Subject: Tethered drone with ground cabinet

Hello,

We put cameras and radio relays over events, fires and ports. Batteries bring them down every half hour, so we want a tethered hexacopter with a ground cabinet that feeds it and handles its cable. We expect to take 80 systems a year.

The aircraft is to be of the 1760 mm class, measured between opposite motor axes. It carries 15 kg at 100 m for a day or more, and some jobs need the same at 30 m. It should go up or come down in 75 seconds. Our payloads clamp on two 12 mm round bars, 155 mm apart, and draw up to 100 W at 50 V. The aircraft also needs its own camera, which looks from the horizon to straight down and 120 degrees to either side.

In the air, with payload and cable, it must stay under 40 kg. If the power fails at full height, it must land with the payload still on. It should survive a touchdown at 1 m/s.

The cabinet runs from a 220 V, 32 A single-phase outlet and supplies 6 kW. It stands outdoors in rain and in heat up to 40 °C; the aircraft will meet light rain. The operator must see voltage, current and cable length with the door shut. One stop button must make the cable dead, and it must stay dead until somebody restarts it on purpose.

We travel by van. The cabinet may be 550 mm wide, 750 mm deep and 900 mm high with everything that sticks out, and weigh 60 kg; one person rolls it and two lift it. No packed piece of the aircraft may be longer than 1250 mm, and packing must need no tools.

Regards,
Field operations

The designer's answer:

**What a day at 100 m asks**

A day's hover rules out flying on a battery, so the power comes up the cable and everything starts there. I budget 16.2 kg for the aircraft with its converter, reserve pack and camera, 3.8 kg for 100 m of cable and 15 kg of payload: 35 kg. With 15 N of winch pull, each rotor lifts (35 × 9.81 + 15) / 6 = 60 N.

At 1760 mm, neighbouring motors stand 880 mm apart. A 30 inch propeller, 760 mm, leaves 120 mm between tips. Its ideal power at 60 N is about 440 W; at 70 % efficiency that is 630 W at the shaft, or 2.1 N m at 2800 rpm. The direct-drive outrunner is rated 2.5 N m steady and 4 N m peak. I design the structure for 95 N a rotor, 1.6 times hover. With motor losses and avionics the bus needs about 4.5 kW.

Sending that up at 50 V means 90 A, and the 2.4 ohm of a 5 mm cable 120 m long would drop 216 V, so it can't work. At 375 V the current is 13.7 A and the drop 33 V. Much higher would pass the 500 V rating of the compact plugs. So the cabinet holds an isolated 375 V, 6 kW supply, and the aircraft a bought 5 kW converter to 50 V. A 12S, 5 Ah pack joins when the bus sags: 222 Wh / 4.5 kW is 3 minutes.

**Arms that come off by hand**

I first consider folding arms. From a joint 332 mm out, arm and pod are 610 mm long. Folded down they reach past the skids, which stand 430 mm below; folded sideways they cross the next joint, 332 mm away. So each arm pulls off. A spigot enters a 38 mm bore, a knurled M52 x 1.5 ring draws its flange home, and a plug inside mates on the way. A second key sits differently for the two rotor directions, so an arm can't go on a root of the wrong hand.

The arm is a 40 x 0.8 mm tube in 6061. At the spigot's end the moment is 95 N × 492 mm = 47 N m, and the stress 49 MPa. Carbon tube would save some 50 g an arm. I prefer aluminium, which takes the cross holes for the pins that keep the rotor upright.

The roots carry the arms between two decks 48 mm apart, 3 mm below and 2 mm above, each on four M4 bolts. Two identical halves make a root, 960 a year from one tool, so I mould them in glass-filled nylon, with ribs past the shoulder where the box between the decks becomes a cone. The box sees 71 N m, about 10 MPa, and the cone's thin end about 13 MPa; the shoulder between them bends its own wall too, and is to be load-tested. Pod bowls and cowls, 480 a year each, are moulded too. The five fuselage pieces, 80 a year each, don't repay tools of that size; they are powder-printed in PA12 with a 1.8 mm skin.

**Camera, cable and payload under one belly**

All three want the middle. The cable gets it, because a pull off centre would tilt the aircraft. The camera hangs 150 mm ahead and the payload's centre 60 mm behind. That payload puts 15 × 9.81 × 0.06 = 8.8 N m on the aircraft, about 3 N more for each rear rotor, and 86 N on each rear payload post.

An eye straight under the stirrup would let the cable touch the camera's stem at a lean of about 11 degrees. I lower it on a 135 mm post, which allows about 45 on that side; behind, a deep payload sets the limit. An empty aircraft at full thrust pulls 6 × 95 − 159 = 411 N; I take 500 N at the eye. At 45 degrees that bends the post's 16 mm shank to about 140 MPa in 6061, where the screw's hole weakens it. The stirrup's floor takes 56 N m between two socket holes, 28 N m each side of the post. At 4 mm that would be 200 MPa, past its yield, so it is 6 mm thick and sees 90 MPa. It still needs a pull test at that lean.

The legs are the spring: 20 x 1.5 mm 7075 tube, bowed, in milled sockets. The camera keeps over 90 mm to the ground for their travel.

**Keeping 120 m of cable in order**

A drum of 160 mm core and 220 mm width takes 44 turns a layer, so 120 m lies in five layers. Loose winding would bury turns, so a self-reversing screw moves a carriage 5 mm for each drum turn, one cable width. At 240 rpm even the innermost layer runs at 2 m/s.

The drum only keeps the cable taut. At 15 N on the outer layer it needs 1.5 N m, and some 2.7 N m while speeding up. A 400 W servo of 1.27 N m through a 4:1 toothed belt gives 5 N m. A dancer arm would measure the pull directly but takes room over the drum; I command torque instead and accept the friction error. The current reaches the drum through a slip ring on the end of its hollow shaft. Five turns always stay on, and a clamp inside the core keeps any pull off the slip ring.

**The cabinet**

Two L-shaped sheets of 1.5 mm steel, welded, make the housing. Aluminium would save roughly 10 kg, but as drawn the limit holds without it, and steel lets me spot-weld the handle beams and castor pads. Door, back and window close on foam, the fans have louvres, the floor has drains, and the cable leaves through a wiper.

At a lean of 45 degrees the weight takes less off a runaway's thrust, so it pulls 446 N instead of 411; from 0.71 m up that could tip the cabinet. So each castor pad reaches 22 mm past the side wall, with a 12 mm hole, and the crew straps the cabinet down before flight. At worst, toward the back, the pull tips with 315 N m and the cabinet's weight holds 80; the two front holes take the rest, some 310 N each, which bends their pads to about 65 MPa.

The winch is built outside as a unit with the power shelf on top. It slides in through the open back, and two pins under it drop into holes in the floor. Side-wall ties keep the leads off belts and carriage. In the aircraft, the power board lifts out through the upper deck once tray, controller and shelf are off. The arm looms run inside the roots.

Stop button, door switch and insulation monitor act through a safety relay that opens the contactor and waits for the start button. The meters sit behind a window.

**Against the brief**

- 15 kg at 100 m: not shown for a full day. The structure is designed for 95 N a rotor against 60, but steady ratings govern: about 2.2 of 2.5 N m at the rear motors and 4.5 of the converter's 5 kW, before wind and hot air. Both are to be tested at 40 °C; if they overheat, they must grow.
- The same at 30 m: missed on hot days. Some 89 m of cable stays wound and gives off about 260 W, from 12 A in 1.8 ohm. A sensor warns at 110 °C and cuts the supply at 120 °C. I estimate that long hovers with 15 kg need about 50 m of height; the coil still gives off some 220 W there, so that is to be tested. The drum is bolted in between its frames and can't be changed on site, so low jobs need a second cabinet, wound with only 50 m: the 19 m left on its drum give 12² × 0.38 = 55 W. Will the buyer take one?
- 75 s up or down: met on paper, 50 s at 2 m/s plus run-up. With 15 kg the climb takes about 15 % more power than hover, some 5.2 kW near the top, so the reserve pack has to help the 5 kW converter there for some seconds.
- Payload bars and 100 W: met; 12 mm, 155 apart, with 3 A at 50 V.
- Camera: met in travel, 90 degrees down and 150 to each side, though the front legs cross the picture at about 90, and the skids, 14 to 20 degrees down, from about 45 on. Will the buyer accept turning the aircraft instead?
- Under 40 kg in the air: met at 35 kg by budget, to be weighed.
- Landing without mains: missed for now. The pack should last, 50 s of descent against about 2.5 minutes usable; to be tested. But the drum is braked then, so the cable falls slack. It could snare people or rotors, so the winch needs reserve power to keep reeling in the dead cable, also after an insulation trip. Reeling takes 15 N × 2 m/s = 30 W and the losses; what feeds the 220 V drive then, and how the relay tells these cases from stop and door, has to be worked out. Stop button and door must still brake the drum, so the ground below has to be kept clear.
- 1 m/s touchdown: estimated 420 MPa of 500 in the legs, if all four share alike; to be drop-tested. One skid or leg touching first has to be worked out before that.
- 220 V, 32 A: not shown. The full 6 kW draws about 29 A if the supply's efficiency and power factor together reach 94 %, plus 1 to 2 A for winch drive and controls. Its maker has to confirm that, also for low mains.
- 6 kW: missed at the cable, whose 15 A × 375 V is 5.6 kW; hover takes 5.1. Will the buyer accept that, or must supply and converter go to 400 V?
- Rain and 40 °C: to be tested. The motors rely on varnish and drain holes, not seals.
- Meters: met; volts, amps and length show through a 160 x 62 mm window.
- Stop: not met yet. Only the start button ends it, but it opens a single contactor, and if that welds shut the cable stays live. A second one in series must be added, and the line's discharge time worked out.
- Cabinet size: met, 483 x 659 x 794 mm with castors swung out and key in. Mass is about 50 kg as drawn, which leaves 10 kg for drum brake and reserve power; to be weighed with them. It rolls on four castors by a side handle, and in a lift two top handles share 589 N at 60 kg, some 330 N of it at the rear.
- Packing: met. The body on its skids is the longest piece at 1112 mm, and the arms come off by hand.

Two more weak spots remain, and both count as missed. The spigot's 0.06 mm play could let a rotor move about 1.5 mm if a ring is loose. It could then work off in flight, so each needs a hand-closed catch. How that holds a ring which stops at another angle on each arm has to be worked out. And the winch can't hold the aircraft down: 5 N m is only 50 to 60 N at the cable. A runaway's 411 N could empty the drum, which needs a brake of 500 N × 0.103 m = 52 N m. On the innermost layer that is 52 / 0.0825 = 630 N, so it must close gradually to spare the 500 N cable. Its type, and its place beside belts and slip ring, have to be worked out.

To do next, since the model that follows shows none of these changes:

1. Draw before release: ring catches, drum brake, second contactor, reserve power with the safety relay's new wiring.
2. Wind next, also before release: a cabinet with 50 m of cable, to be run at 30 m in the heat.

design.py (build123d, millimetres) builds the pieces and their assembly, and ends with product, the parts list, where each made piece names the folder of its shop programs. Its other words: bodies: what moves as one, the first standing still; joins: how the copies of a body hold; joints: a tree, each at 0 in the pose drawn; stops: copies that meet at the end of a range; couples: gears, screws, belts and cables; cables: drawn only; order: each copy with the way it comes from, and how far; show: about six seconds of the product at work; yearly: how many are made in a year; spec: the ratings, loads, sizes and flows of such a product; drives: what moves each axis; tools: tool points with their payload; balances: it walks, flies, swims or balances; unit: two parts of one bought reducer or screw. Part 1 of 5:

FILE: design.py
"""Tethered hexacopter of 1760 mm with its 6 kW winch cabinet, hovering on its tether."""

import math
from bisect import bisect
from functools import cache
from itertools import accumulate

from build123d import *


# Screws in the aircraft and the winch that have no nylon-insert nut are set with thread locker, which is not drawn
# The cabinet is rainproof, with gaskets, louvres, drains and a wiper on the tether; screws through its walls are set with sealant, which is not drawn

SINTER_FIT = 0.3  # play in a sintered seat

# ---------------------------------------------------------------- where the two stand
HOVER = 3600  # height of the arms' plane
CABINET_AT, CABINET_TURN = (260, -600), 12

# ---------------------------------------------------------------- fuselage: nose toward -y, z from the arms' plane
SKIN = 1.8
HALF_WIDTH, BELLY = 144, -98
NOSE_TIP, NOSE_SEAM, HULL_SEAM, TAIL_SEAM, TAIL_TIP = -255, -182, -22, 190, 245
FUSELAGE = [(NOSE_SEAM, 137, -87, 58), (-115, HALF_WIDTH, BELLY, 70), (0, HALF_WIDTH, BELLY, 86), (115, HALF_WIDTH, BELLY, 95), (TAIL_SEAM, 142, BELLY, 97)]  # y, half width, bottom, top
FULLNESS = {1: 7, -1: 3.6}  # how square the sections are above and below the arms' plane
SEAM_GAP, LAP, LAP_INSET = 0.4, 5, (2.1, 4.1)
HUMP_Y, HUMP_Z, HUMP_LENGTH, HUMP_RADIUS = 25, 38, 330, 80
CREASE = ((93, -135, 70), (124, 55, 80.5))  # the bottom of the vee
CANOPY_SCREW_Y, CANOPY_SCREW_Z = 115, 10
END_SCREW_Z, END_LUG_INSET = 9, 4.5  # a screw in the tip of nose and tail
CHIN_WIDTH, CHIN_LENGTH, CHIN_Z = 114, 84, -112
MAST_X, MAST_Y, MAST_Z, MAST_HEIGHT, MAST_BOSS = 103, 100, 96, 70, 10
ANTENNA_D, ANTENNA_HEIGHT, ANTENNA_LAMPS = 66, 22, [(-21, 11), (21, 11)]

# ---------------------------------------------------------------- centre frame
DECK_GAP, LOWER_DECK, UPPER_DECK, DECK_APOTHEM, DECK_OPENING = 48, 3, 2, 135, 160
DECK_UNDER, DECK_OVER = -DECK_GAP / 2 - LOWER_DECK, DECK_GAP / 2 + UPPER_DECK
ROOT_BOLTS = [(x, y) for x in (90, 124) for y in (-16.5, 16.5)]
PAYLOAD_POSTS = [(x, y) for x in (-77.5, 77.5) for y in (-45, 45)]  # payload rails 155 apart
PAYLOAD_PAD, PAYLOAD_SOCKET_AT, PAYLOAD_THREAD, PAYLOAD_BOSS = 6, (40, -45), 12, 4
PAYLOAD_RAIL_D, PAYLOAD_RAIL_WALL, PAYLOAD_RAIL_ENDS, PAYLOAD_RAIL_Z, PAYLOAD_RAIL_FLAT = 12, 2, (-70, 150), -116, (10, 5)  # the screws' flats: width, and height off the axis
BOARD_POSTS = [(x, y) for x in (-20, 20) for y in (-34, 34)]
BOARD_D, BOARD_T, BOARD_Z, BOARD_SOCKET_R, BOARD_SPACER = 136, 2, -15, 52, 15
SHELF_Z, SHELF_T = BOARD_Z + BOARD_T + BOARD_SPACER, 2
CONTROLLER = (80, 46, 25)
CONVERTER, CONVERTER_Y, CONVERTER_FEET = (132, 166, 58.5), 111, 8
CONVERTER_SCREWS = [(x, y) for x in (-25, 25) for y in (50, 140)]
RADIO, RADIO_Y = (45, 66, 18), -76
RADIO_SCREWS = [(0, RADIO_Y - 22), (0, RADIO_Y + 22)]
FEED_HOLE_Y, FEED_HOLE, DECK_NOTCH_Y = 112, 26, 152
STIRRUP_SPAN, STIRRUP_DROP, STIRRUP_WIDTH, STIRRUP_T = 112, 64, 52, 6
STIRRUP_SCREWS = [(x, y) for x in (-74, 74) for y in (-13, 13)]
ANCHOR_Z, ANCHOR_DROP, ANCHOR_TAP, ANCHOR_DRILL = DECK_UNDER - STIRRUP_DROP, 135, 16, 20
ANCHOR_POST = [(0, 0), (16, 0, 0.5), (16, ANCHOR_DROP - 13), (30, ANCHOR_DROP - 6), (30, ANCHOR_DROP, 0.5), (0, ANCHOR_DROP)]
TETHER_SOCKET_AT, TETHER_THREAD, ARMING_SOCKET_AT, ARMING_THREAD = (34, 0), 16, (-32, 0), 24
TETHER_PLUG_END = 48  # below the stirrup
HOOK_FROM, HOOK_TO, MESH_FROM, MESH_TO = 19, 60, 94, 199  # below the anchor post
BATTERY, BATTERY_Y, BATTERY_Z = (104, 150, 40), 30, 36
CHARGER, CHARGER_Y, CHARGER_SCREWS = (60, 30, 14), -66, [(-22, 0), (22, 0)]
TRAY_SCREWS = [(x, y) for x in (-78, 78) for y in (-45, 45)]
STRAP_YS, STRAP_WIDTH, STRAP_T = (0, 80), 20, 1.2

# ---------------------------------------------------------------- arm: x outward from the centre
ARMS, ROTOR_RADIUS, JOINT_R = 6, 880, 332
DRAFT = 1
ROOT_START, ROOT_WIDTH, ROOT_WALL, ROOT_END, ROOT_SEAT = 80, 44, 2.2, 316, 31
STUB_WALL, SHOULDER_SHIFT = 3, 2  # the wall between the decks; the shoulder's inside lies so much further out, and keeps that wall
ROOT_RIB_Y, ROOT_RIB_T, ROOT_RIB_FROM, ROOT_RIB_FULL, ROOT_RIB_TO = 8, 1.8, 100, 160, 205
ROOT_SCREW_X, ROOT_SCREW_SEAT = 304, 25.2
ROOT_CONE = [(146, 35), (215, 29.5), (ROOT_END, 25)]  # x, radius
TUBE_D, TUBE_WALL, TUBE_FROM, TUBE_TO = 40, 0.8, 339, 812
RING_THREAD, RING_PITCH, PILOT_D, KEY_D, KEY_Z, KEYWAY_TO = 52, 1.5, 38, 4, -10, 20.6  # M52 x 1.5
CODE_KEY_D, CODE_KEYWAY, CODE_TURNS = 3, 3.6, {1: 120, -1: 210}  # a second key, so many degrees from the first for each hand of rotor
TUBE_PIN_D, TUBE_PIN_LENGTH, TUBE_PIN_Z, SLEEVE_D = 3, 6, 47, 43.5
POD_PEG_D, POD_PEG_X = 4, -113
SEAL_D, SEAL_CORD, SEAL_SEAT = 42, 2, 1.6  # O-ring 42 x 2, squeezed a fifth
RING_SEAL_D, RING_SEAL_CORD, RING_SEAL_Z = 43, 1.5, 5  # O-ring 43 x 1.5, squeezed a sixth
# Turned pieces are closed outlines of (diameter, z, chamfer), up the outside and down the inside.
SOCKET = [(42, -46), (45.4, -46, 0.5), (45.4, -16), (RING_THREAD, -16, 1), (RING_THREAD, 0, 1), (46.1, 0, 0.3), (46.1, -SEAL_SEAT), (PILOT_D, -SEAL_SEAT, 0.5), (PILOT_D, -33), (35, -33), (35, -34.5), (42, -34.5)]
SPIGOT = [(34, -24), (PILOT_D - 0.06, -24, 0.8), (PILOT_D - 0.06, 0), (49.5, 0), (49.5, 3, 0.3), (SLEEVE_D, 3), (SLEEVE_D, 56, 0.5), (TUBE_D + 0.15, 56, 0.3), (TUBE_D + 0.15, TUBE_FROM - JOINT_R), (34, TUBE_FROM - JOINT_R),
          (34, KEY_Z + 5), (28, KEY_Z + 5), (28, KEY_Z - 5), (34, KEY_Z - 5)]
LOCK_RING = [(RING_THREAD, -16, 0.3), (60, -16, 1), (60, 7, 1.5), (44, 7, 0.3), (44, RING_SEAL_Z + 1), (46, RING_SEAL_Z + 1), (46, RING_SEAL_Z - 1), (44, RING_SEAL_Z - 1),
             (44, 3), (RING_THREAD + 0.6, 3), (RING_THREAD + 0.6, -2), (RING_THREAD, -2)]
POD_BOTTOM, POD_SLOPE, POD_TOP, POD_WALL = -29.5, 9, 52, 1.5  # the floor rises outward
POD_SIDE = [(58.3, -42), (62, 0), (59.4, 35), (57.5, 37), (54.5, POD_TOP)]  # radius, z: a barrel, a shoulder and a collar
POD_NECK = [(-122, 21.5, -21.5, 21.5), (-100, 21.8, -21.7, 22), (-82, 24, -23.5, 24.5), (-68, 29, -26, 29.5), (-56, 36, -29.5, 35), (-42, 41, -30.5, 36)]  # x, half width, bottom, top
POD_BOND, POD_DRAINS = -105, [(-46, 0), (0, -32), (0, 32)]
PLATE_Z, PLATE_T, PLATE_D, PLATE_SCREW_R, PILLAR_TOP = 47, 3, 102, 42, 3.5
ESC, ESC_SCREW_X = (70, 36, 16), 14

# ---------------------------------------------------------------- rotor drive: z from the motor plate's top
MOTOR_D, MOTOR_SCREW_R, PROP_SCREW_R = 104, 20, 11.5  # four M4 on 40, four M3 on 23
STATOR_D, STATOR_Z, STATOR_STACK, SLOTS, POLES = 94, 11, 14, 36, 42
B6901, B6804, B696 = (12, 24, 6), (20, 32, 7), (6, 15, 5)  # bore, outside, width
WAVE_6901, WAVE_6804 = (23.5, 19), (31.5, 26)  # wave washers: outside, inside
LOWER_BEARING_Z, UPPER_BEARING_Z, BELL_Z, PROP_Z, PROP_HUB = 0.8, 18.5, 30.5, 38, 12
SPACER_Z, HUB_SPACER_Z, SHAFT_END, SHAFT_HEAD_Z = LOWER_BEARING_Z + B6901[2], UPPER_BEARING_Z + B6901[2], LOWER_BEARING_Z + 0.6, PROP_Z - 2
MOTOR_BASE = [(24, 0, 0.3), (50, 0, 0.5), (50, 7, 0.5), (35, 7), (35, STATOR_Z), (31.96, STATOR_Z), (31.96, 26, 0.5), (21, 26), (21, HUB_SPACER_Z), (24, HUB_SPACER_Z)]
BEARING_SPACER = [(21, 0), (23.9, 0, 0.3), (23.9, UPPER_BEARING_Z - SPACER_Z, 0.3), (21, UPPER_BEARING_Z - SPACER_Z)]
SHAFT_SPACER = [(12.1, 0), (15, 0, 0.3), (15, UPPER_BEARING_Z - SPACER_Z, 0.3), (12.1, UPPER_BEARING_Z - SPACER_Z)]
HUB_SPACER = [(12.1, 0), (15, 0, 0.3), (15, 2), (19, 2, 0.3), (19, BELL_Z - HUB_SPACER_Z, 0.3), (12.1, BELL_Z - HUB_SPACER_Z)]
ROTOR_SHAFT = [(0, SHAFT_END), (12, SHAFT_END, 0.5), (12, BELL_Z + 0.5), (13.04, BELL_Z + 0.5, 0.3), (13.04, SHAFT_HEAD_Z), (17, SHAFT_HEAD_Z), (17, PROP_Z - 0.2), (9.96, PROP_Z - 0.2), (9.96, 56, 0.5), (0, 56)]
BELL = [(96, 26), (99.94, 26, 0.3), (99.94, 31), (MOTOR_D, 31), (MOTOR_D, 33, 0.5), (92, 33), (38, PROP_Z), (17.2, PROP_Z), (17.2, SHAFT_HEAD_Z), (13, SHAFT_HEAD_Z, 0.3), (13, BELL_Z), (96, BELL_Z)]
BELL_WINDOWS, BELL_WINDOW_R, BELL_SPOKE, BELL_CORNER = 6, (22, 46), 7, 4.5
PROP_CAP = [(10, 0, 0.3), (39, 0, 0.5), (39, 5.5, 2), (15, 5.5), (15, 9, 1), (10, 9)]
BLADE = [(11, 26, 0, 9, 5.5), (28, 30, 4, 8.5, 5.5), (46, 43, 16, 8, 6), (72, 64, 23, 7, 3), (105, 75, 22, 7, 1), (170, 66, 14, 6, 3), (250, 51, 10, 4.4, 5), (330, 34, 7.5, 3, 6.5), (380, 20, 6.5, 1.8, 7)]  # radius, chord, pitch angle, thickness, height
AEROFOIL = [(0.42, 0), (0.3, 0.75), (0.05, 1), (-0.27, 0.68), (-0.58, 0)]  # along the chord, and off it

# ---------------------------------------------------------------- landing gear
SKID_X, SKID_Z, SKID_D, SKID_LENGTH, SKID_WALL = 402, -420, 16, 1106, 1
LEG_Y, LEG_SPLAY, LEG_D, LEG_WALL = 166, 18, 20, 1.5
LEG_START, LEG_FOOT, LEG_RADIUS, LEG_ANGLE, LEG_TOP = 10, 35, 325, 78, 72
LEG_PIN, LEG_PIN_SEAT, TEE_HEIGHT, TEE_SCREW = 22, 15, 42, (16, 33)
LEG_SEAT, LEG_FLANGE, LEG_SCREW_PITCH = 308, 10, (24, 40)
LEG_BAR, LEG_BAR_ENDS, LEG_WEB, LEG_BORE = (50, 40), (289.5, 330.5), 27, LEG_D + 0.15  # the socket
LEG_SCREWS = [(LEG_SEAT + u * LEG_SCREW_PITCH[0] / 2, v * LEG_SCREW_PITCH[1] / 2) for u in (-1, 1) for v in (-1, 1)]

# ---------------------------------------------------------------- gimbal: y from the pan axis
GIMBAL_Y, CAMERA_Z = -150, -274
MOUNT_POSTS, MOUNT_SPACER = [(x, y) for x in (-47, 47) for y in (-22, 22)], 45
DAMPERS, DAMPER_HEIGHT, DAMPER_PLATE = [(x, y) for x in (-60, 60) for y in (-60, 60)], 16, 2
FIXED_Z = CHIN_Z - MOUNT_SPACER
FLOATING_Z = FIXED_Z + DAMPER_HEIGHT
GIMBAL_MOTOR_D, GIMBAL_MOTOR_L, GIMBAL_WALL = 38, 22, 5
GIMBAL_SCREWS = [(13 * math.cos(math.radians(a)), 13 * math.sin(math.radians(a))) for a in (30, 150, 270)]
YOKE_BACK, YOKE_LEFT, YOKE_RIGHT, STEM_D, STEM_Y = 60, -64, 54, 17, 106
CAMERA, CAMERA_WALL, CAMERA_BLOCK = (62, 80, 58), 2, (42, 70, 44)
CAMERA_LID_SCREWS = [(y, z) for y in (-30, 30) for z in (-24.5, 24.5)]

# ---------------------------------------------------------------- cabinet: from the middle of its lower front edge
WIDTH, DEPTH, HEIGHT, SHEET, BEND = 400, 600, 530, 1.5, 1.5
DOOR_DEPTH, DOOR_RETURN, BODY_FRONT, RIM = 20, 9, 22, 22
GASKET, GASKET_GAP = 3, 2  # foam, free and squeezed
BACK_Y, RIM_SCREW_X = DEPTH - SHEET, 186
BODY_BACK, RIM_SCREW_INSET = BACK_Y - GASKET_GAP, WIDTH / 2 - RIM_SCREW_X
PANEL_SCREWS = [(x, z) for x in (-RIM_SCREW_X, RIM_SCREW_X) for z in (365, 485)]
BACK_SCREWS = [(x, z) for x in (-RIM_SCREW_X, RIM_SCREW_X) for z in (45, 265, 485)] + [(x, z) for z in (HEIGHT - RIM_SCREW_INSET, RIM_SCREW_INSET) for x in (-70, 70)]
WINDOW_AT, WINDOW, WINDOW_FRAME = (58, 392), (160, 62), (188, 95)
WINDOW_SCREWS = [(x, z) for x in (-86, 0, 86) for z in (-39.5, 39.5)]
LOCK_X, LOCK_Z, LOCK_SPINDLE, LOCK_KEY, LOCK_SCREWS = -125, 281, 26, -37, (-18, 42)
HINGE_X, HINGE_Y, HINGE_ZS = 205, 21, (80, 450)
HINGE_SCREWS = {"door": [(10, -15), (10, 15)], "body": [(38, -15), (38, 15)]}
PANEL_PARTS = {"Volt meter": ((20, 385), (70, 40)), "Length meter": ((106, 387), (72, 44)), "Breaker": ((-130, 420), (40, 66)), "Door switch": ((-130, 480), (22, 18))}
CASTOR_HEIGHT, CASTOR_WHEEL, CASTOR_TRAIL, CASTOR_STEM, CASTOR_PAD = 69, 50, 20, 20, 3
CASTOR_X, CASTOR_TURNS = 184, (-65, 0, -65, 0)
LASHING_EAR, LASHING_HOLE, LASHING_HOLE_X = (38, 60), 12, 27  # outward from the castor's stem
CASTORS = [(x, y) for x in (-CASTOR_X, CASTOR_X) for y in (110, 510)]
ROOF_SCREWS = [(94, 262), (58, 310), (92, 353)]
TIE_BASE = (19, 19, 4.5)
LEFT_TIES, RIGHT_TIES = [(197, 420), (286, 290)], [(66, 160), (66, 340), (197, 420), (340, 375)]  # y and z on the side walls
HANDLE_YS, HANDLE_POST_X, HANDLE_HALF, HANDLE_REACH, HANDLE_Z = (80, 520), 44.5, 62, 56, 10
BAIL_D, BAIL_RADIUS, BAIL_END, GRIP_D, GRIP_LENGTH = 8, 10, 18, 20, 100
EYE_POST = [(0, -14), (6, -14, 0.7), (6, -4.3), (4.6, -4.3), (4.6, -2.7), (6.45, -2.7), (6.45, 0), (14, 0), (14, 15, 1.5), (0, 15)]
TROLLEY_X, TROLLEY_Y, TROLLEY_HALF, TROLLEY_D, TROLLEY_WALL, TROLLEY_RADIUS = 217, 311, 111, 22, 1.5, 45
TROLLEY_BOTTOM, TROLLEY_TOP, TROLLEY_BOLT_ZS = 290, 708, (320, 510)
POST_AT, POST_HEIGHT, POST_SCREW_R = (15, 197), 96, 21.5
CAP_THREAD, CAP_PITCH, CAP_SKIRT, CAP_TOP, CAP_ROUND, WIPER_SEAT = 22, 1.5, 12, 14, 2.5, 1.6  # M22 x 1.5
EXIT_POST = [(10, 0, 1), (58, 0), (58, 6, 1), (26, 6), (26, POST_HEIGHT - CAP_SKIRT), (20, POST_HEIGHT - CAP_SKIRT), (20, POST_HEIGHT - 9), (CAP_THREAD, POST_HEIGHT - 9), (CAP_THREAD, POST_HEIGHT, 1), (10, POST_HEIGHT)]
POST_CAP = [(CAP_THREAD, -CAP_SKIRT, 0.3), (30, -CAP_SKIRT, 0.5), (30, CAP_TOP), (6.5, CAP_TOP), (6.5, WIPER_SEAT), (CAP_THREAD + 0.4, WIPER_SEAT), (CAP_THREAD + 0.4, -1.6), (CAP_THREAD, -1.6)]
CAP_MOUTH, CAP_FLARE = POST_CAP[2][0] - 2 * CAP_ROUND, 12.2
INLET_AT, DRAINS = (92, 82), [(0, 200), (0, 400)]
EARTH_AT = {"mains": (-110, 70), "bond": (-80, 70), "back": (-150, 60), "panel": (150, 470), "shelf": (140, 390), "door": (150, 10)}
FANS, FAN, FAN_PITCH, STOP_AT = [(-60, 150), (0, 445)], (120, 25), 105, (135, 445)  # the lower fan blows in and the upper out
SWITCHES_AT, LOUVRE_T = {"Tether switch": (-100, 445), "Winch switch": (-145, 445), "Start button": (88, 445)}, 2  # on the back

# ---------------------------------------------------------------- winch and supply
DRUM_Y, DRUM_Z, DRUM_WIDTH, DRUM_CORE, DRUM_WALL, DRUM_FLANGE, FLANGE_T = 300, 150, 220, 160, 3, 260, 4
TETHER_D, COIL_R, TIE_ROD_R, STUB_SCREW_R = 5, 103, 73.9, 23
CORE_NOTCH, RAMP_RADIUS, RAMP_TURN = (48, 10, 4.5), 40, -14  # the tether rises through the notch on that radius, and joins the first layer at that angle
TETHER_CLAMP, CLAMP_BACK, CLAMP_PITCH, CLAMP_SQUEEZE = (20, 24, 8), 14, 16, 0.4  # length, width, height; so far before the ramp
BEARING_FLOAT, FRAME_PIN_Y, FRAME_PIN_DEPTH = 0.8, 340, 12
FRAME_X, FRAME_T, FRAME_TOP, FRAME_FEET, FRAME_SHELF_SCREWS = 128, 10, 300, (230, 450), (290, 500)
STUB_X = DRUM_WIDTH / 2 + FLANGE_T
STUB_COMMON = [(10, -4, 0.5), (29.95, -4, 0.5), (29.95, 0), (58, 0), (58, 7, 0.5), (23.5, 7), (23.5, FRAME_X - STUB_X), (20, FRAME_X - STUB_X), (20, 22)]
STUB_FLAT, STUB_FLAT_FROM, STUB_END, RING_SCREW_Z = 9, 27, 57, 10.5
DRIVE_STUB = STUB_COMMON + [(19.96, 22), (19.96, STUB_END, 0.8), (10, STUB_END)]
RING_STUB = STUB_COMMON[:-1] + [(20, 24, 0.8), (10, 24, 0.5)]
SERVO_AT = (DRUM_Y + 203 * math.cos(math.radians(20)), DRUM_Z - 203 * math.sin(math.radians(20)))  # a belt of 640
SCREW_AT = (DRUM_Y - 209 * math.cos(math.radians(28.5)), DRUM_Z + 209 * math.sin(math.radians(28.5)))  # a belt of 600
FRAME_SEATS, SERVO_PILOT, SERVO_SLOT = [(B6804, (DRUM_Y, DRUM_Z)), (B6901, SCREW_AT)], 50.6, (-4, 2)
SERVO_SCREWS = [(u, v) for u in (-24.75, 24.75) for v in (-24.75, 24.75)]  # 60 flange: holes on 70, pilot 50, shaft 14
TIE_BARS, TIE_BAR_D = [(165, 278), (520, 270), (195, 30)], 12  # the first guides the carriage
TIE_BAR = [(0, 0), (TIE_BAR_D, 0, 0.5), (TIE_BAR_D, 2 * FRAME_X, 0.5), (0, 2 * FRAME_X)]
TEETH = {"drum": 72, "servo": 18, "wind": 24, "screw": 48}  # HTD 5M
DRIVE_BELT_X, DRIVE_BELT, WIND_BELT_X, WIND_BELT = 141, 15, 159, 9
SCREW_LEAD, CARRIAGE_WIDTH, EYE_Z = 10, 40, 332
SHEAVE_D, SHEAVE_GROOVE, SHEAVE_MIDDLE, SHEAVE_WALL, GATHER_Z = 50, 6, 7, 9, 432  # in pairs, with the tether between them
SHEAVE_XS = [way * (SHEAVE_D + SHEAVE_GROOVE) / 2 for way in (-1, 1)]
SLIP_RING_TAB, TAB_SHOULDER, TAB_THREAD = 32, (5, 8), (4, 8)  # the tab's shoulder screw: diameter and length of shoulder and thread
COUNTER_Z, COUNTER_WHEEL, WHEEL_SCREW_Z = 490, 50, 7.75
SHELF_FROM, SHELF_TO, SHELF_WIDTH, SHELF_SHEET = 262, 566, 310, 2
SHELF_TOP = FRAME_TOP + SHELF_SHEET
SUPPLY, SUPPLY_AT = (250, 130, 128), (0, 497)
SUPPLY_SCREWS = [(x, y) for x in (-100, 100) for y in (-45, 45)]
DRIVE, DRIVE_AT, DRIVE_SCREWS = (130, 45, 150), (55, 383), [(-50, 0), (50, 0)]
CONTROL_BOARD, CONTROL_AT, CONTROL_POSTS = (90, 64, 1.6), (-72, 384), [(x, y) for x in (-40, 40) for y in (-27, 27)]
RAIL_Y, RAIL_LENGTH, RAIL_SCREW_X = 305, 240, 100  # EN 60715 rail, 35 x 7.5
RAIL_PARTS = {"Safety relay": (-102, 22.5, 100), "Mains filter": (-65, 45, 60), "Contactor": (-17, 45, 85), "Control supply": (29, 40, 90), "Fuse holder": (62, 18, 65),
              "Insulation monitor": (92, 36, 70)}  # x, width, height

ARM_SOCKET, FEED_SOCKET = (24, 15.6, 8.2, 7.2, 2.7), (28, 28, 14, 14, 6.2)  # XT60 and QS8: length, width, height, pitch and hole of the pins
FEED_TURNS = (90, 270)
THROTTLE_PLUGS = [(60, -30), (56, -30), (54, 30), (62, -30), (51, -30), (51, 30)]  # radius, and angle from each arm
PAYLOAD_PLUG_AT = (0, -1.5)  # JST VH, under the power board

ADD, CUT = Mode.ADD, Mode.SUBTRACT
AXES = {"x": (1, 0, 0), "y": (0, 1, 0), "z": (0, 0, 1)}
ORIGIN = [(0, 0)]


# ================================================================ features
def circle_of(radius, count, start=0):
    return [(radius * math.cos(math.radians(start + 360 * k / count)), radius * math.sin(math.radians(start + 360 * k / count))) for k in range(count)]


def shifted(spots, by):
    return [(u + by[0], v + by[1]) for u, v in spots]


def prism(sketch, a, b, axis="z", mode=ADD):
    """Extrudes a sketch from a to b along an axis; its two coordinates are the other axes, in the order x, y, z."""
    plane = {"x": Plane.YZ.offset(a), "y": Plane.XZ.offset(-a), "z": Plane.XY.offset(a)}[axis]
    extrude(plane * sketch, amount=b - a, dir=AXES[axis], mode=mode)


def boss(d, a, b, axis="z", at=ORIGIN, mode=ADD):
    with BuildSketch() as circles:
        with Locations(*at):
            Circle(d / 2)
    prism(circles.sketch, a, b, axis, mode)


def bore(d, a, b, axis="z", at=ORIGIN):
    boss(d, a, b, axis, at, CUT)


def pad(size, a, b, axis="z", at=ORIGIN, r=0, mode=ADD):
    with BuildSketch() as rectangles:
        with Locations(*at):
            RectangleRounded(*size[:2], r) if r else Rectangle(*size[:2])
    prism(rectangles.sketch, a, b, axis, mode)


def pocket(size, a, b, axis="z", at=ORIGIN, r=0):
    pad(size, a, b, axis, at, r, CUT)


def hexagon(flats, a, b, mode=ADD):
    with BuildSketch() as corners:
        RegularPolygon(flats / 2, 6, major_radius=False)
    prism(corners.sketch, a, b, mode=mode)


def chamfered(profile):
    """A turned outline as (radius, z) points, with its chamfers worked in."""
    points, out = [Vector(p[0] / 2, p[1]) for p in profile], []
    for k, (p, row) in enumerate(zip(points, profile)):
        near = (points[k - 1], points[(k + 1) % len(points)])
        out += [p + (q - p).normalized() * row[2] for q in near] if len(row) > 2 else [p]
    return [(p.X, p.Y) for p in out]


def turned(profile, mode=ADD):
    with BuildSketch(Plane.XZ) as outline:
        Polygon(*chamfered(profile), align=None)
    revolve(outline.sketch, Axis.Z, mode=mode)


def flare(throat, mouth, a, b, place=Pos()):
    """Cuts a trumpet about z, from its throat at a to its mouth at b, so that the tether bends round an arc."""
    with BuildSketch() as outline:
        with BuildLine():
            arc = TangentArc((throat / 2, a), (mouth / 2, b), tangent=(0, b - a))
            Polyline(arc @ 1, (0, b), (0, a), arc @ 0)
        make_face()
    revolve(place * Rot(90, 0, 0) * outline.sketch, Axis(place), mode=CUT)


def lip(origin, outward, inward, length, height, t=SHEET, r=BEND, mitre=0):
    """A square bend and its flange. The bend starts at origin, on the sheet's outer face; height is measured from that face."""
    across = Plane(origin, x_dir=outward, z_dir=Vector(outward).cross(Vector(inward)))
    with BuildSketch(across) as knee:
        with Locations((0, r + t)):
            Circle(r + t)
            Circle(r, mode=CUT)
        Rectangle(r + t, r + t, align=Align.MIN, mode=Mode.INTERSECT)
    extrude(knee.sketch, amount=length / 2, both=True)
    with BuildSketch(Plane(Vector(origin) + Vector(outward) * r, x_dir=inward, z_dir=outward)) as flange:
        Polygon((r + t, -length / 2), (height, mitre - length / 2), (height, length / 2 - mitre), (r + t, length / 2), align=None)
    extrude(flange.sketch, amount=t, dir=outward)


def tube_along(path, d, wall=0, mode=ADD):
    with BuildSketch(Plane(path @ 0, z_dir=path % 0)) as ring:
        Circle(d / 2)
        if wall:
            Circle(d / 2 - wall, mode=CUT)
    sweep(ring.sketch, path, mode=mode)


# ================================================================ standard parts
KEYS = {2.5: 2, 3: 2.5, 4: 3, 5: 4, 6: 5, 8: 6}
PITCH = {2.5: 0.45, 3: 0.5, 4: 0.7, 5: 0.8, 6: 1, 8: 1.25, 10: 1.5}


@cache
def make_cap_screw(d, length):
    head = {2.5: 4.5, 3: 5.5, 4: 7, 5: 8.5, 6: 10, 8: 13}[d]
    with BuildPart() as screw:
        turned([(0, -length), (d, -length, 0.12 * d), (d, 0), (head, 0), (head, d, 0.1 * d), (0, d)])
        hexagon(KEYS[d], d / 2, d, CUT)
    return screw.part


@cache
def make_button_screw(d, length):
    head, high, key = {3: (5.7, 1.65, 2), 4: (7.6, 2.2, 2.5), 5: (9.5, 2.75, 3), 6: (10.5, 3.3, 4)}[d]
    with BuildPart() as screw:
        turned([(0, -length), (d, -length, 0.12 * d), (d, 0), (head, 0), (head, 0.15 * high), (0.85 * head, 0.6 * high), (0.5 * head, high), (0, high)])
        hexagon(key, 0.35 * high, high, CUT)
    return screw.part


@cache
def make_tapping_screw():
    with BuildPart() as screw:
        turned([(0, -9.5), (0.4, -9.5), (2.2, -7.7), (2.2, 0), (4.2, 0), (4.2, 1.8, 0.7), (0, 1.8)])
        pocket((2.2, 0.5), 0.8, 1.8)
        pocket((0.5, 2.2), 0.8, 1.8)
    return screw.part


@cache
def make_set_screw(d, length):
    with BuildPart() as screw:
        turned([(0, -length), (d, -length, 0.12 * d), (d, 0), (0, 0)])
        hexagon(d / 2, -0.39 * length, 0, CUT)
    return screw.part


@cache
def make_nut(d, thin=False):
    flats, high, total = {3: (5.5, 2.4, 4), 4: (7, 3.2, 5), 5: (8, 4.7, 6.2), 6: (10, 5.2, 7), 10: (16, 8.4, 11.4)}[d]
    with BuildPart() as nut:
        hexagon(flats, 0, d / 2 if thin else high)
        if not thin:
            boss(0.94 * flats, high, total)
        bore(d, 0, 12)
    return nut.part


@cache
def make_clinch_nut():
    with BuildPart() as nut:
        turned([(4, -0.9), (5.4, -0.9), (5.4, 0), (7.9, 0), (7.9, 2), (4, 2)])
    return nut.part


@cache
def make_sleeve(outside, inside, a, b):
    """Inserts, standoffs, washers, dowels, threaded rod and bearing rings."""
    with BuildPart() as sleeve:
        boss(outside, a, b)
        if inside:
            bore(inside, a, b)
    return sleeve.part


def make_insert(d, length):
    return make_sleeve(d + 1, d, -length, 0)


def make_bearing_ring(size, inner):
    d, outside, width = size
    race = d + 0.32 * (outside - d)
    return make_sleeve(race, d, 0, width) if inner else make_sleeve(outside, race + 0.6, 0, width)


@cache
def make_spacer(length):
    with BuildPart() as spacer:
        hexagon(5.5, 0, length)
        boss(3, -6, 0)
        bore(3, length - 8, length)
    return spacer.part


@cache
def make_o_ring(d, cord):
    with BuildPart() as ring:
        Torus((d + cord) / 2, cord / 2)
    return ring.part


@cache
def make_ring_nut(d):
    with BuildPart() as nut:
        hexagon(d + 6, 0, 6)
        bore(d, 0, 6)
    return nut.part


def make_grommet(d, sheet):
    with BuildPart() as grommet:
        turned([(d - 7, -2), (d + 5, -2, 1), (d + 5, 0), (d, 0), (d, sheet), (d + 5, sheet), (d + 5, sheet + 2, 1), (d - 7, sheet + 2)])
    return grommet.part


# ================================================================ fuselage
def section(y, half, high, side, base=0):
    """Half of the fuselage's outline across y, as a superellipse above (side 1) or below (side -1) the height base."""
    power, steps = FULLNESS[side], 20
    turns = [k * math.pi / 600 for k in range(601)]
    fine = [Vector(half * math.copysign(abs(math.cos(t)) ** (2 / power), math.cos(t)), y, base + (high - base) * (math.sin(t) ** (2 / power) if 0 < k < 600 else 0)) for k, t in enumerate(turns)]
    run = [0, *accumulate((b - a).length for a, b in zip(fine, fine[1:]))]
    spots = [(bisect(run, s := run[-1] * k / steps) - 1, s) for k in range(1, steps)]
    points = [fine[0], *(fine[i] + (fine[i + 1] - fine[i]) * ((s - run[i]) / (run[i + 1] - run[i])) for i, s in spots), fine[-1]]
    ways = [Vector(0, 0, way * side * run[-1] / steps) for way in (1, -1)]
    return Wire([Edge.make_spline(points, ways, parameters=list(range(steps + 1)), scale=False), Edge.make_line(fine[-1], fine[0])])


def even(rows, count=36):
    """Rows at even steps, on curves that pass through the given ones and never overshoot them."""
    steps = [math.hypot(b[0] - a[0], b[1] - a[1]) for a, b in zip(rows, rows[1:])]
    rates = [[(v - u) / h for u, v in zip(a, b)] for a, b, h in zip(rows, rows[1:], steps)]
    slopes = [rates[0], *([2 * p * q / (p + q) if p * q > 0 else 0 for p, q in zip(a, b)] for a, b in zip(rates, rates[1:])), rates[-1]]
    out = []
    for i in range(count):
        s, k = i * sum(steps) / (count - 1), 0
        while k < len(steps) - 1 and s > steps[k]:
            s, k = s - steps[k], k + 1
        t, h = s / steps[k], steps[k]
        out.append([(1 + 2 * t) * (1 - t) ** 2 * a + t * (1 - t) ** 2 * h * p + t * t * (3 - 2 * t) * b + t * t * (t - 1) * h * q for a, b, p, q in zip(rows[k], rows[k + 1], slopes[k], slopes[k + 1])])
    return out


def inset_rows(wall):
    """The fuselage's rows, a wall further in, closed by a dome at each end."""
    rows = [(y, half - wall, bottom + wall, top - wall) for y, half, bottom, top in FUSELAGE]

    def dome(row, tip):
        return [(row[0] + (tip - row[0]) * math.sqrt(1 - f * f), *(f * size for size in row[1:])) for f in (0.15, 0.3, 0.45, 0.6, 0.72, 0.83, 0.91, 0.97)]

    return even(dome(rows[0], NOSE_TIP + wall) + rows + dome(rows[-1], TAIL_TIP - wall)[::-1])


@cache
def fuselage(side, wall=0):
    """The upper or the lower half as one loft; with a wall, the room inside it, which reaches 1 past the rim."""
    return Solid.make_loft([section(y, half, top if side > 0 else bottom, side, -side * bool(wall)) for y, half, bottom, top in inset_rows(wall)])


def plan(wall):
    with BuildSketch() as outline:
        with BuildLine():
            right, left = (Spline(*[(way * half, y) for y, half, _, _ in inset_rows(wall)]) for way in (1, -1))
            Line(right @ 0, left @ 0)
            Line(right @ 1, left @ 1)
        make_face()
    return outline.sketch


def slice_of(y0, y1, z0=-200, z1=200):
    return Solid.make_box(400, y1 - y0, z1 - z0, Plane((-200, y0, z0)))


def lap_strap(side, y, way, clear):
    """A strip under a seam across the fuselage. It grows from the wall behind the seam, and starts clear of the rim."""
    row = min(FUSELAGE, key=lambda r: abs(r[0] - y))
    half, high = row[1], row[3] if side > 0 else row[2]
    with BuildPart() as strap:
        for inset, a, b, mode in ((1.2, -2.5, 0, ADD), (LAP_INSET[0] + 0.2, 0, LAP, ADD), (LAP_INSET[1] + 0.2, -3, LAP + 1, CUT)):
            extrude(Face(section(y + way * a, half - inset, high - side * inset, side, -side * (mode == CUT))), amount=b - a, dir=(0, way, 0), mode=mode)
        add(slice_of(y - 10, y + 10, -clear, clear), mode=CUT)
    return strap.part


def root_outline(wall, start, shoulder=None):
    """The arm root's cone, turned about x; a negative wall gives its clearance in the fuselage."""
    rows = [(x, r - wall) for x, r in ROOT_CONE]
    with BuildPart() as cone:
        with BuildSketch():
            with BuildLine():
                flank = Spline(shoulder or rows[0], *rows[1:])
                Polyline(flank @ 1, (ROOT_END, 0), (start[0], 0), start, flank @ 0)
            make_face()
        revolve(axis=Axis.X)
    return cone.part


def arm_notches():
    return [Rot(0, 0, 360 / ARMS * k) * Rot(90, 0, 0) * root_outline(-0.9, (130, 36)) for k in range(ARMS)]


def leg_frame(sx, sy):
    """At a leg's foot on the skid's axis, with x along the leg's plane toward the fuselage."""
    return Pos(sx * SKID_X, sy * LEG_Y, SKID_Z) * Rot(0, 0, math.degrees(math.atan2(-sy * math.sin(math.radians(LEG_SPLAY)), -sx * math.cos(math.radians(LEG_SPLAY)))))


def leg_end():
    """At a leg's upper end, in its frame, with x along the tube."""
    a = math.radians(LEG_ANGLE)
    return Pos(LEG_RADIUS * (1 - math.cos(a)) + LEG_TOP * math.sin(a), 0, LEG_START + LEG_FOOT + LEG_RADIUS * math.sin(a) + LEG_TOP * math.cos(a)) * Rot(0, LEG_ANGLE - 90, 0)


CORNERS = [(1, 1), (-1, 1), (-1, -1), (1, -1)]
TIPS = [(-1, NOSE_TIP), (1, TAIL_TIP)]
PAYLOAD_RAIL_XS, PAYLOAD_POST_YS = (sorted(set(values)) for values in zip(*PAYLOAD_POSTS))


@cache
def whole_hull():
    with BuildPart() as hull:
        add(fuselage(-1))
        pad((CHIN_WIDTH, CHIN_LENGTH), CHIN_Z, -60, at=[(0, GIMBAL_Y)], r=10)
        add(fuselage(-1, SKIN), mode=CUT)
        pocket((CHIN_WIDTH - 4, CHIN_LENGTH - 4), CHIN_Z + 2.5, -50, at=[(0, GIMBAL_Y)], r=8)
        # the rim's lip, which nose, canopy and tail sit over
        prism(plan(1), -4, 0)
        prism(plan(LAP_INSET[0]), 0, 4)
        prism(plan(LAP_INSET[1]), -5, 5, mode=CUT)
        add(arm_notches(), mode=CUT)
        for corner in CORNERS:
            add(leg_frame(*corner) * leg_end() * Solid.make_cylinder(LEG_D / 2 + 1, 60, Plane.YZ.offset(-90)), mode=CUT)
        # lugs with inserts for the canopy's screws
        lugs = [(y, CANOPY_SCREW_Z) for y in (-CANOPY_SCREW_Y, CANOPY_SCREW_Y)]
        for way in (-1, 1):
            face = HALF_WIDTH - LAP_INSET[0] - 0.3
            pad((12, 20), way * (face - 7), way * face, "x", shifted(lugs, (0, -4)), r=3)
            pad((12, 7), way * (face - 7), way * (HALF_WIDTH - 1.2), "x", shifted(lugs, (0, -14)))
            bore(4, way * (face - 8), way * (face + 0.1), "x", lugs)
        # lugs with inserts for the screws of nose and tail
        for way, tip in TIPS:
            face = tip - way * END_LUG_INSET
            pad((12, 16), face - way * 7, face, "y", [(0, END_SCREW_Z - 3.5)], r=3)
            pad((12, 7), face - way * 7, tip - way * 2, "y", [(0, -4)])
            bore(4, face - way * 8, face + way * 0.1, "y", [(0, END_SCREW_Z)])
        # pads under the payload posts, which go on down as saddles for the rails
        boss(18, PAYLOAD_RAIL_Z + 3, BELLY + PAYLOAD_PAD + 2, at=PAYLOAD_POSTS)
        bore(PAYLOAD_RAIL_D, *PAYLOAD_RAIL_ENDS, "y", [(x, PAYLOAD_RAIL_Z) for x in PAYLOAD_RAIL_XS])
        bore(12.4, BELLY + PAYLOAD_PAD, BELLY + 20, at=PAYLOAD_POSTS)
        bore(5.5, PAYLOAD_RAIL_Z, BELLY + 20, at=PAYLOAD_POSTS)
    return hull.part


def make_front_hull():
    posts = shifted(MOUNT_POSTS, (0, GIMBAL_Y))
    with BuildPart() as hull:
        add(whole_hull() & slice_of(NOSE_TIP - 5, HULL_SEAM))
        boss(10, CHIN_Z + 1, CHIN_Z + 9, at=posts)
        bore(4, CHIN_Z, CHIN_Z + 9, at=posts)
        bore(16, CHIN_Z, CHIN_Z + 3, at=[(0, GIMBAL_Y + 28)])
        # the seat of the payload's socket
        boss(PAYLOAD_THREAD + 11, BELLY, BELLY + PAYLOAD_BOSS, at=[PAYLOAD_SOCKET_AT])
        bore(PAYLOAD_THREAD + 0.5, BELLY, BELLY + PAYLOAD_BOSS, at=[PAYLOAD_SOCKET_AT])
        # cooling air comes in here
        pocket((5, 13), BELLY - 1, BELLY + 12, at=[(x, y) for x in range(-48, 49, 12) for y in (-95, -76)], r=2)
    return hull.part


def make_rear_hull():
    with BuildPart() as hull:
        add(whole_hull() & slice_of(HULL_SEAM, TAIL_TIP + 5))
        add(lap_strap(-1, HULL_SEAM, -1, 40))
        # the anchor post, the tether's socket and the arming socket reach through here
        pocket((106, 34), BELLY - 1, BELLY + 5, r=16)
        # the converter's fans blow out here
        pocket((5, 11), TAIL_SEAM + 10, TAIL_TIP, "y", [(x, z) for x in range(-48, 49, 12) for z in (-66, -49, -32)], r=2)
    return hull.part


def crease(way, grow):
    """The vee of a crease in the canopy, or, grown by a wall, the fold that it makes inside."""
    a, b = (Vector(way * x, y, z) for x, y, z in CREASE)
    along = (b - a).normalized()
    with BuildPart() as vee:
        with BuildSketch(Plane(a - along * grow, x_dir=along.cross(Vector(0, 0, 1)), z_dir=-along)):
            Polygon((0, -1.5 * grow), (20 + 1.5 * grow, 20), (-20 - 1.5 * grow, 20), align=None)
        extrude(amount=(b - a).length + 2 * grow, dir=along)
    return vee.part


def hump(wall):
    with BuildPart() as spindle:
        with BuildSketch(Plane.YZ):
            with Locations((HUMP_Y, HUMP_Z)):
                Ellipse(HUMP_LENGTH / 2 - wall, HUMP_RADIUS - wall)
            with Locations((HUMP_Y, HUMP_Z)):
                Rectangle(HUMP_LENGTH - 10, 2 * HUMP_RADIUS, align=(Align.CENTER, Align.MAX), mode=Mode.INTERSECT)
        revolve(axis=Axis((0, 0, HUMP_Z), (0, 1, 0)))
        add(slice_of(-200, 200, -100, 50 - wall), mode=CUT)
    return spindle.part


@cache
def whole_top():
    with BuildPart() as top:
        add(fuselage(1))
        add(fuselage(1, SKIN), mode=CUT)
        add(arm_notches(), mode=CUT)
    return top.part


def tip_boss(way, tip):
    """It lies on the hull's lug. With this screw out, the piece lifts off and frees the hull"""
    boss(8, tip - way * END_LUG_INSET, tip, "y", [(0, END_SCREW_Z)])
    bore(3.4, tip - way * END_LUG_INSET, tip, "y", [(0, END_SCREW_Z)])


def make_nose():
    with BuildPart() as nose:
        add(whole_top() & slice_of(NOSE_TIP - 5, NOSE_SEAM))
        add(lap_strap(1, NOSE_SEAM, 1, 28))
        tip_boss(*TIPS[0])
    return nose.part


def make_tail():
    with BuildPart() as tail:
        add(whole_top() & slice_of(TAIL_SEAM, TAIL_TIP + 5))
        add(lap_strap(1, TAIL_SEAM, -1, 24))
        tip_boss(*TIPS[1])
    return tail.part


def make_canopy():
    masts = [(-MAST_X, MAST_Y), (MAST_X, MAST_Y)]
    screws = [(y, CANOPY_SCREW_Z) for y in (-CANOPY_SCREW_Y, CANOPY_SCREW_Y)]
    with BuildPart() as room:
        add(fuselage(1, SKIN))
        add(hump(SKIN))
        add([crease(way, SKIN) for way in (-1, 1)], mode=CUT)
    with BuildPart() as canopy:
        add(fuselage(1))
        add(hump(0))
        add([crease(way, 0) for way in (-1, 1)], mode=CUT)
        add(room.part, mode=CUT)
        add(slice_of(NOSE_SEAM + SEAM_GAP, TAIL_SEAM - SEAM_GAP), mode=Mode.INTERSECT)
        add(arm_notches(), mode=CUT)
        boss(24, MAST_Z - MAST_BOSS, MAST_Z, at=masts)
        bore(10.3, MAST_Z - MAST_BOSS, MAST_Z, at=masts)
        for way in (-1, 1):
            boss(9, way * (HALF_WIDTH - LAP_INSET[0] - 0.3), way * (HALF_WIDTH + 0.4), "x", screws)
            bore(3.4, way * (HALF_WIDTH - 4), way * (HALF_WIDTH + 1), "x", screws)
    return canopy.part


MAST = [(5, -17), (10, -17, 0.7), (10, -2), (8.4, -2), (8.4, 0), (14, 0), (14, 30), (11, 34), (11, MAST_HEIGHT), (8.9, MAST_HEIGHT), (8.9, MAST_HEIGHT + 9, 0.5), (5, MAST_HEIGHT + 9)]


@cache
def make_mast():
    with BuildPart() as mast:
        turned(MAST)
    return mast.part


@cache
def make_antenna():
    with BuildPart() as head:
        pad((ANTENNA_D, ANTENNA_D), 4, ANTENNA_HEIGHT, r=24)
        fillet(head.edges().group_by(Axis.Z)[-1], 8)
        fillet(head.edges().group_by(Axis.Z)[0], 5)
        turned([(0, 0), (14, 0), (22, 5), (0, 5)])
        bore(9, 0, 9.5)
        bore(5, -ANTENNA_D / 2, 6 - ANTENNA_D / 2, "y", ANTENNA_LAMPS)
    return head.part


# ================================================================ centre frame
def flat(place):
    return (place.position.X, place.position.Y)


def root_bolt_spots():
    return [flat(Rot(0, 0, 360 / ARMS * k) * Pos(*spot)) for k in range(ARMS) for spot in ROOT_BOLTS]


def leg_screw_spots():
    return [flat(leg_frame(*corner) * Pos(*spot)) for corner in CORNERS for spot in LEG_SCREWS]


def deck_outline():
    """It reaches over the legs, and stops short of the roots' cones."""
    with BuildSketch() as outline:
        RegularPolygon(DECK_APOTHEM, 6, major_radius=False, rotation=30)
        RectangleRounded(2 * DECK_APOTHEM, 204, 6)
    return outline.sketch


def leg_key_spots(height):
    """Where a key passes on its way to each leg's screw, so far above the leg's axis."""
    return [flat(leg_frame(*corner) * leg_end() * Pos(-LEG_PIN, 0, height)) for corner in CORNERS]

def make_lower_deck():
    with BuildPart() as deck:
        prism(deck_outline(), DECK_UNDER, DECK_UNDER + LOWER_DECK)
        pad((76, 60), DECK_UNDER, DECK_UNDER + LOWER_DECK, at=[(0, 128)], r=10)
        holes = [(4.5, root_bolt_spots() + leg_screw_spots()), (5.4, STIRRUP_SCREWS + CONVERTER_SCREWS), (5.5, PAYLOAD_POSTS), (4.2, BOARD_POSTS), (3.4, RADIO_SCREWS),
                 (18, leg_key_spots(21)), (FEED_HOLE, [(0, FEED_HOLE_Y)]), (50, ORIGIN), (26, [(0, RADIO_Y), (0, 74)]), (84, [(0, -DECK_NOTCH_Y)])]
        for d, spots in holes:
            bore(d, DECK_UNDER, 0, at=spots)
    return deck.part


def make_upper_deck():
    """The power board lifts out through its opening."""
    with BuildPart() as deck:
        prism(deck_outline(), DECK_GAP / 2, DECK_OVER)
        holes = [(4.5, root_bolt_spots() + leg_screw_spots()), (5.4, TRAY_SCREWS), (DECK_OPENING, ORIGIN), (76, [(0, -DECK_NOTCH_Y), (0, DECK_NOTCH_Y)])]
        for d, spots in holes:
            bore(d, 0, DECK_OVER, at=spots)
        pocket((48, 24), 0, DECK_OVER, at=[(x + math.copysign(10, x), y) for x, y in leg_key_spots(90)], r=10)
    return deck.part


PAYLOAD_POST_LENGTH, BAR_THREAD, BAR_DRILL = DECK_UNDER - BELLY - PAYLOAD_PAD, 14, 18
PAYLOAD_POST = [(0, 0), (12, 0, 0.5), (12, PAYLOAD_POST_LENGTH, 0.5), (0, PAYLOAD_POST_LENGTH)]
STIRRUP_HOLES = [(8.5, (0, 0)), (TETHER_THREAD + 0.5, TETHER_SOCKET_AT), (ARMING_THREAD + 0.5, ARMING_SOCKET_AT)]


def tapped_ends(length, d):
    """A tapped hole in each end of a bar that stands on z = 0."""
    for end, way in ((0, 1), (length, -1)):
        bore(d, end, end + way * BAR_THREAD)
        bore(d - PITCH[d], end, end + way * BAR_DRILL)


@cache
def make_payload_post():
    with BuildPart() as post:
        turned(PAYLOAD_POST)
        tapped_ends(PAYLOAD_POST_LENGTH, 5)
    return post.part


@cache
def make_payload_rail():
    """Two, 155 apart, take the usual 12 mm payload clamps. Its screws go on through the hull into the payload posts."""
    width, height = PAYLOAD_RAIL_FLAT
    screws = [(y, 0) for y in PAYLOAD_POST_YS]
    with BuildPart() as rail:
        boss(PAYLOAD_RAIL_D, *PAYLOAD_RAIL_ENDS, "x")
        bore(PAYLOAD_RAIL_D - 2 * PAYLOAD_RAIL_WALL, *PAYLOAD_RAIL_ENDS, "x")
        pocket((width, PAYLOAD_RAIL_D), height, PAYLOAD_RAIL_D, at=screws)
        bore(5.5, -PAYLOAD_RAIL_D, PAYLOAD_RAIL_D, at=screws)
    return rail.part


def make_anchor_post():
    """It brings the eye down to the foot of the gimbal's stem: the tether may lean 45 degrees any way, clear of gimbal and plugs."""
    with BuildPart() as post:
        turned(ANCHOR_POST)
        for d, end, way in ((6, 0, 1), (8, ANCHOR_DROP, -1)):
            bore(d, end, end + way * ANCHOR_TAP)
            bore(round(d - PITCH[d], 1), end, end + way * ANCHOR_DRILL)
    return post.part


def make_stirrup():
    """It takes the anchor post's pull into the lower deck, and carries the tether's socket and the arming socket."""
    t, half = STIRRUP_T, STIRRUP_SPAN / 2
    with BuildPart() as stirrup:
        pad((STIRRUP_SPAN - 2 * t, STIRRUP_WIDTH), 0, t)
        for way in (-1, 1):
            lip((way * (half - t), 0, 0), (way, 0, 0), (0, 0, 1), STIRRUP_WIDTH, STIRRUP_DROP - 2 * t, t, t)
            lip((way * half, 0, STIRRUP_DROP - 2 * t), (0, 0, 1), (way, 0, 0), STIRRUP_WIDTH, 28, t, t)
        for d, spot in STIRRUP_HOLES:
            bore(d, 0, t, at=[spot])
        bore(4.5, 0, STIRRUP_DROP, at=STIRRUP_SCREWS)
    return stirrup.part


def make_tether_eye():
    with BuildPart() as eye:
        turned([(0, -4), (13, -4), (13, 0), (6, 0), (6, 14, 0.7), (0, 14)])
        with Locations((0, 0, -15)):
            Torus(10, 3, rotation=(0, 90, 0))
    return eye.part


def make_grip_hook():
    with BuildPart() as hook:
        with BuildSketch(Plane.XZ) as link:
            SlotCenterPoint((0, -(HOOK_FROM + HOOK_TO) / 2), (0, -HOOK_FROM - 8), 16)
        tube_along(link.sketch.wire(), 4)
    return hook.part


def make_tether_grip():
    """A loop over the hook, and the mesh that tightens on the tether as it pulls."""
    with BuildPart() as grip:
        pad((8, MESH_FROM - HOOK_TO + 7), -1, 1, "x", [(0, -(MESH_FROM + HOOK_TO - 1) / 2)], r=3.9)
        pocket((5, MESH_FROM - HOOK_TO + 10), -1, 1, "x", [(0, -(MESH_FROM + HOOK_TO + 5) / 2)], r=2.4)
        boss(8, -MESH_TO, -MESH_FROM)
        bore(TETHER_D, -MESH_TO, -MESH_FROM)
    return grip.part


def make_panel_socket(d):
    with BuildPart() as socket:
        turned([(0, -16), (d, -16), (d, 0), (d + 5, 0), (d + 5, 2.5), (d, 2.5), (d, 12), (0, 12)])
    return socket.part


def make_arming_plug():
    """It bridges the pack's plus lead, through a resistor first; the crew takes it out to make the aircraft safe."""
    d = ARMING_THREAD
    with BuildPart() as plug:
        turned([(d, 4), (d + 4, 4, 0.5), (d + 4, 20, 1), (d - 2, 20), (d - 2, 32, 3), (0, 32), (0, 12), (d, 12)])
    return plug.part


def make_tether_plug():
    """Its coupling nut screws on the socket."""
    d = TETHER_THREAD
    with BuildPart() as plug:
        turned([(d, 4), (19, 4, 0.5), (19, 18, 1), (15, 18), (15, 40), (9, TETHER_PLUG_END), (0, TETHER_PLUG_END), (0, 12), (d, 12)])
    return plug.part


def make_power_board():
    with BuildPart() as board:
        with BuildSketch():
            RegularPolygon(BOARD_D / 2, 12, major_radius=False, rotation=15)
        extrude(amount=BOARD_T)
        bore(3.2, 0, BOARD_T, at=BOARD_POSTS)
        for (*_, pitch, hole), turns in ((ARM_SOCKET, range(0, 360, 360 // ARMS)), (FEED_SOCKET, FEED_TURNS)):
            bore(hole, 0, BOARD_T, at=[flat(Rot(0, 0, turn) * Pos(BOARD_SOCKET_R, y)) for turn in turns for y in (-pitch / 2, pitch / 2)])
    return board.part


@cache
def make_power_socket(length, width, high, pitch, hole):
    """A keyed power socket with its plug, mouth toward +x."""
    with BuildPart() as socket:
        pad((length, width), 0, high, at=[(length / 2 - 0.75 * hole, 0)])
        chamfer(socket.edges().filter_by(Axis.X).group_by(Axis.Y)[0], 2.5)
        boss(hole - 0.2, -BOARD_T - 1, 1, at=[(0, -pitch / 2), (0, pitch / 2)])
    return socket.part


def make_controller_shelf():
    with BuildPart() as shelf:
        pad((52, 80), 0, SHELF_T, r=6)
        bore(3.4, 0, SHELF_T, at=BOARD_POSTS)
        bore(22, 0, SHELF_T)
    return shelf.part


def make_flight_controller():
    with BuildPart() as unit:
        pad((48, 42), 0, 3)
        pad(CONTROLLER, 3, CONTROLLER[2], r=4)
        pocket((12, 50), 17, CONTROLLER[2], at=[(34, 0)])
        pocket((6, 3), 12, 17, at=[(34, y) for y in range(-15, 16, 5)])
    return unit.part


def make_converter():
    w, l, h = CONVERTER
    with BuildPart() as unit:
        pad((w, l), -CONVERTER_FEET - h, -CONVERTER_FEET, at=[(0, CONVERTER_Y)], r=4)
        pocket((5, l), -CONVERTER_FEET - h, -CONVERTER_FEET - h + 16, at=[(x, CONVERTER_Y) for x in range(-52, 53, 8)])
        bore(36, CONVERTER_Y + l / 2 - 3, CONVERTER_Y + l / 2, "y", [(-30, -28), (30, -28)])
        boss(12, -CONVERTER_FEET, 0, at=CONVERTER_SCREWS)
        bore(4.5, -10, 0, at=CONVERTER_SCREWS)
        bore(9, -CONVERTER_FEET - h, -10, at=CONVERTER_SCREWS)
    return unit.part
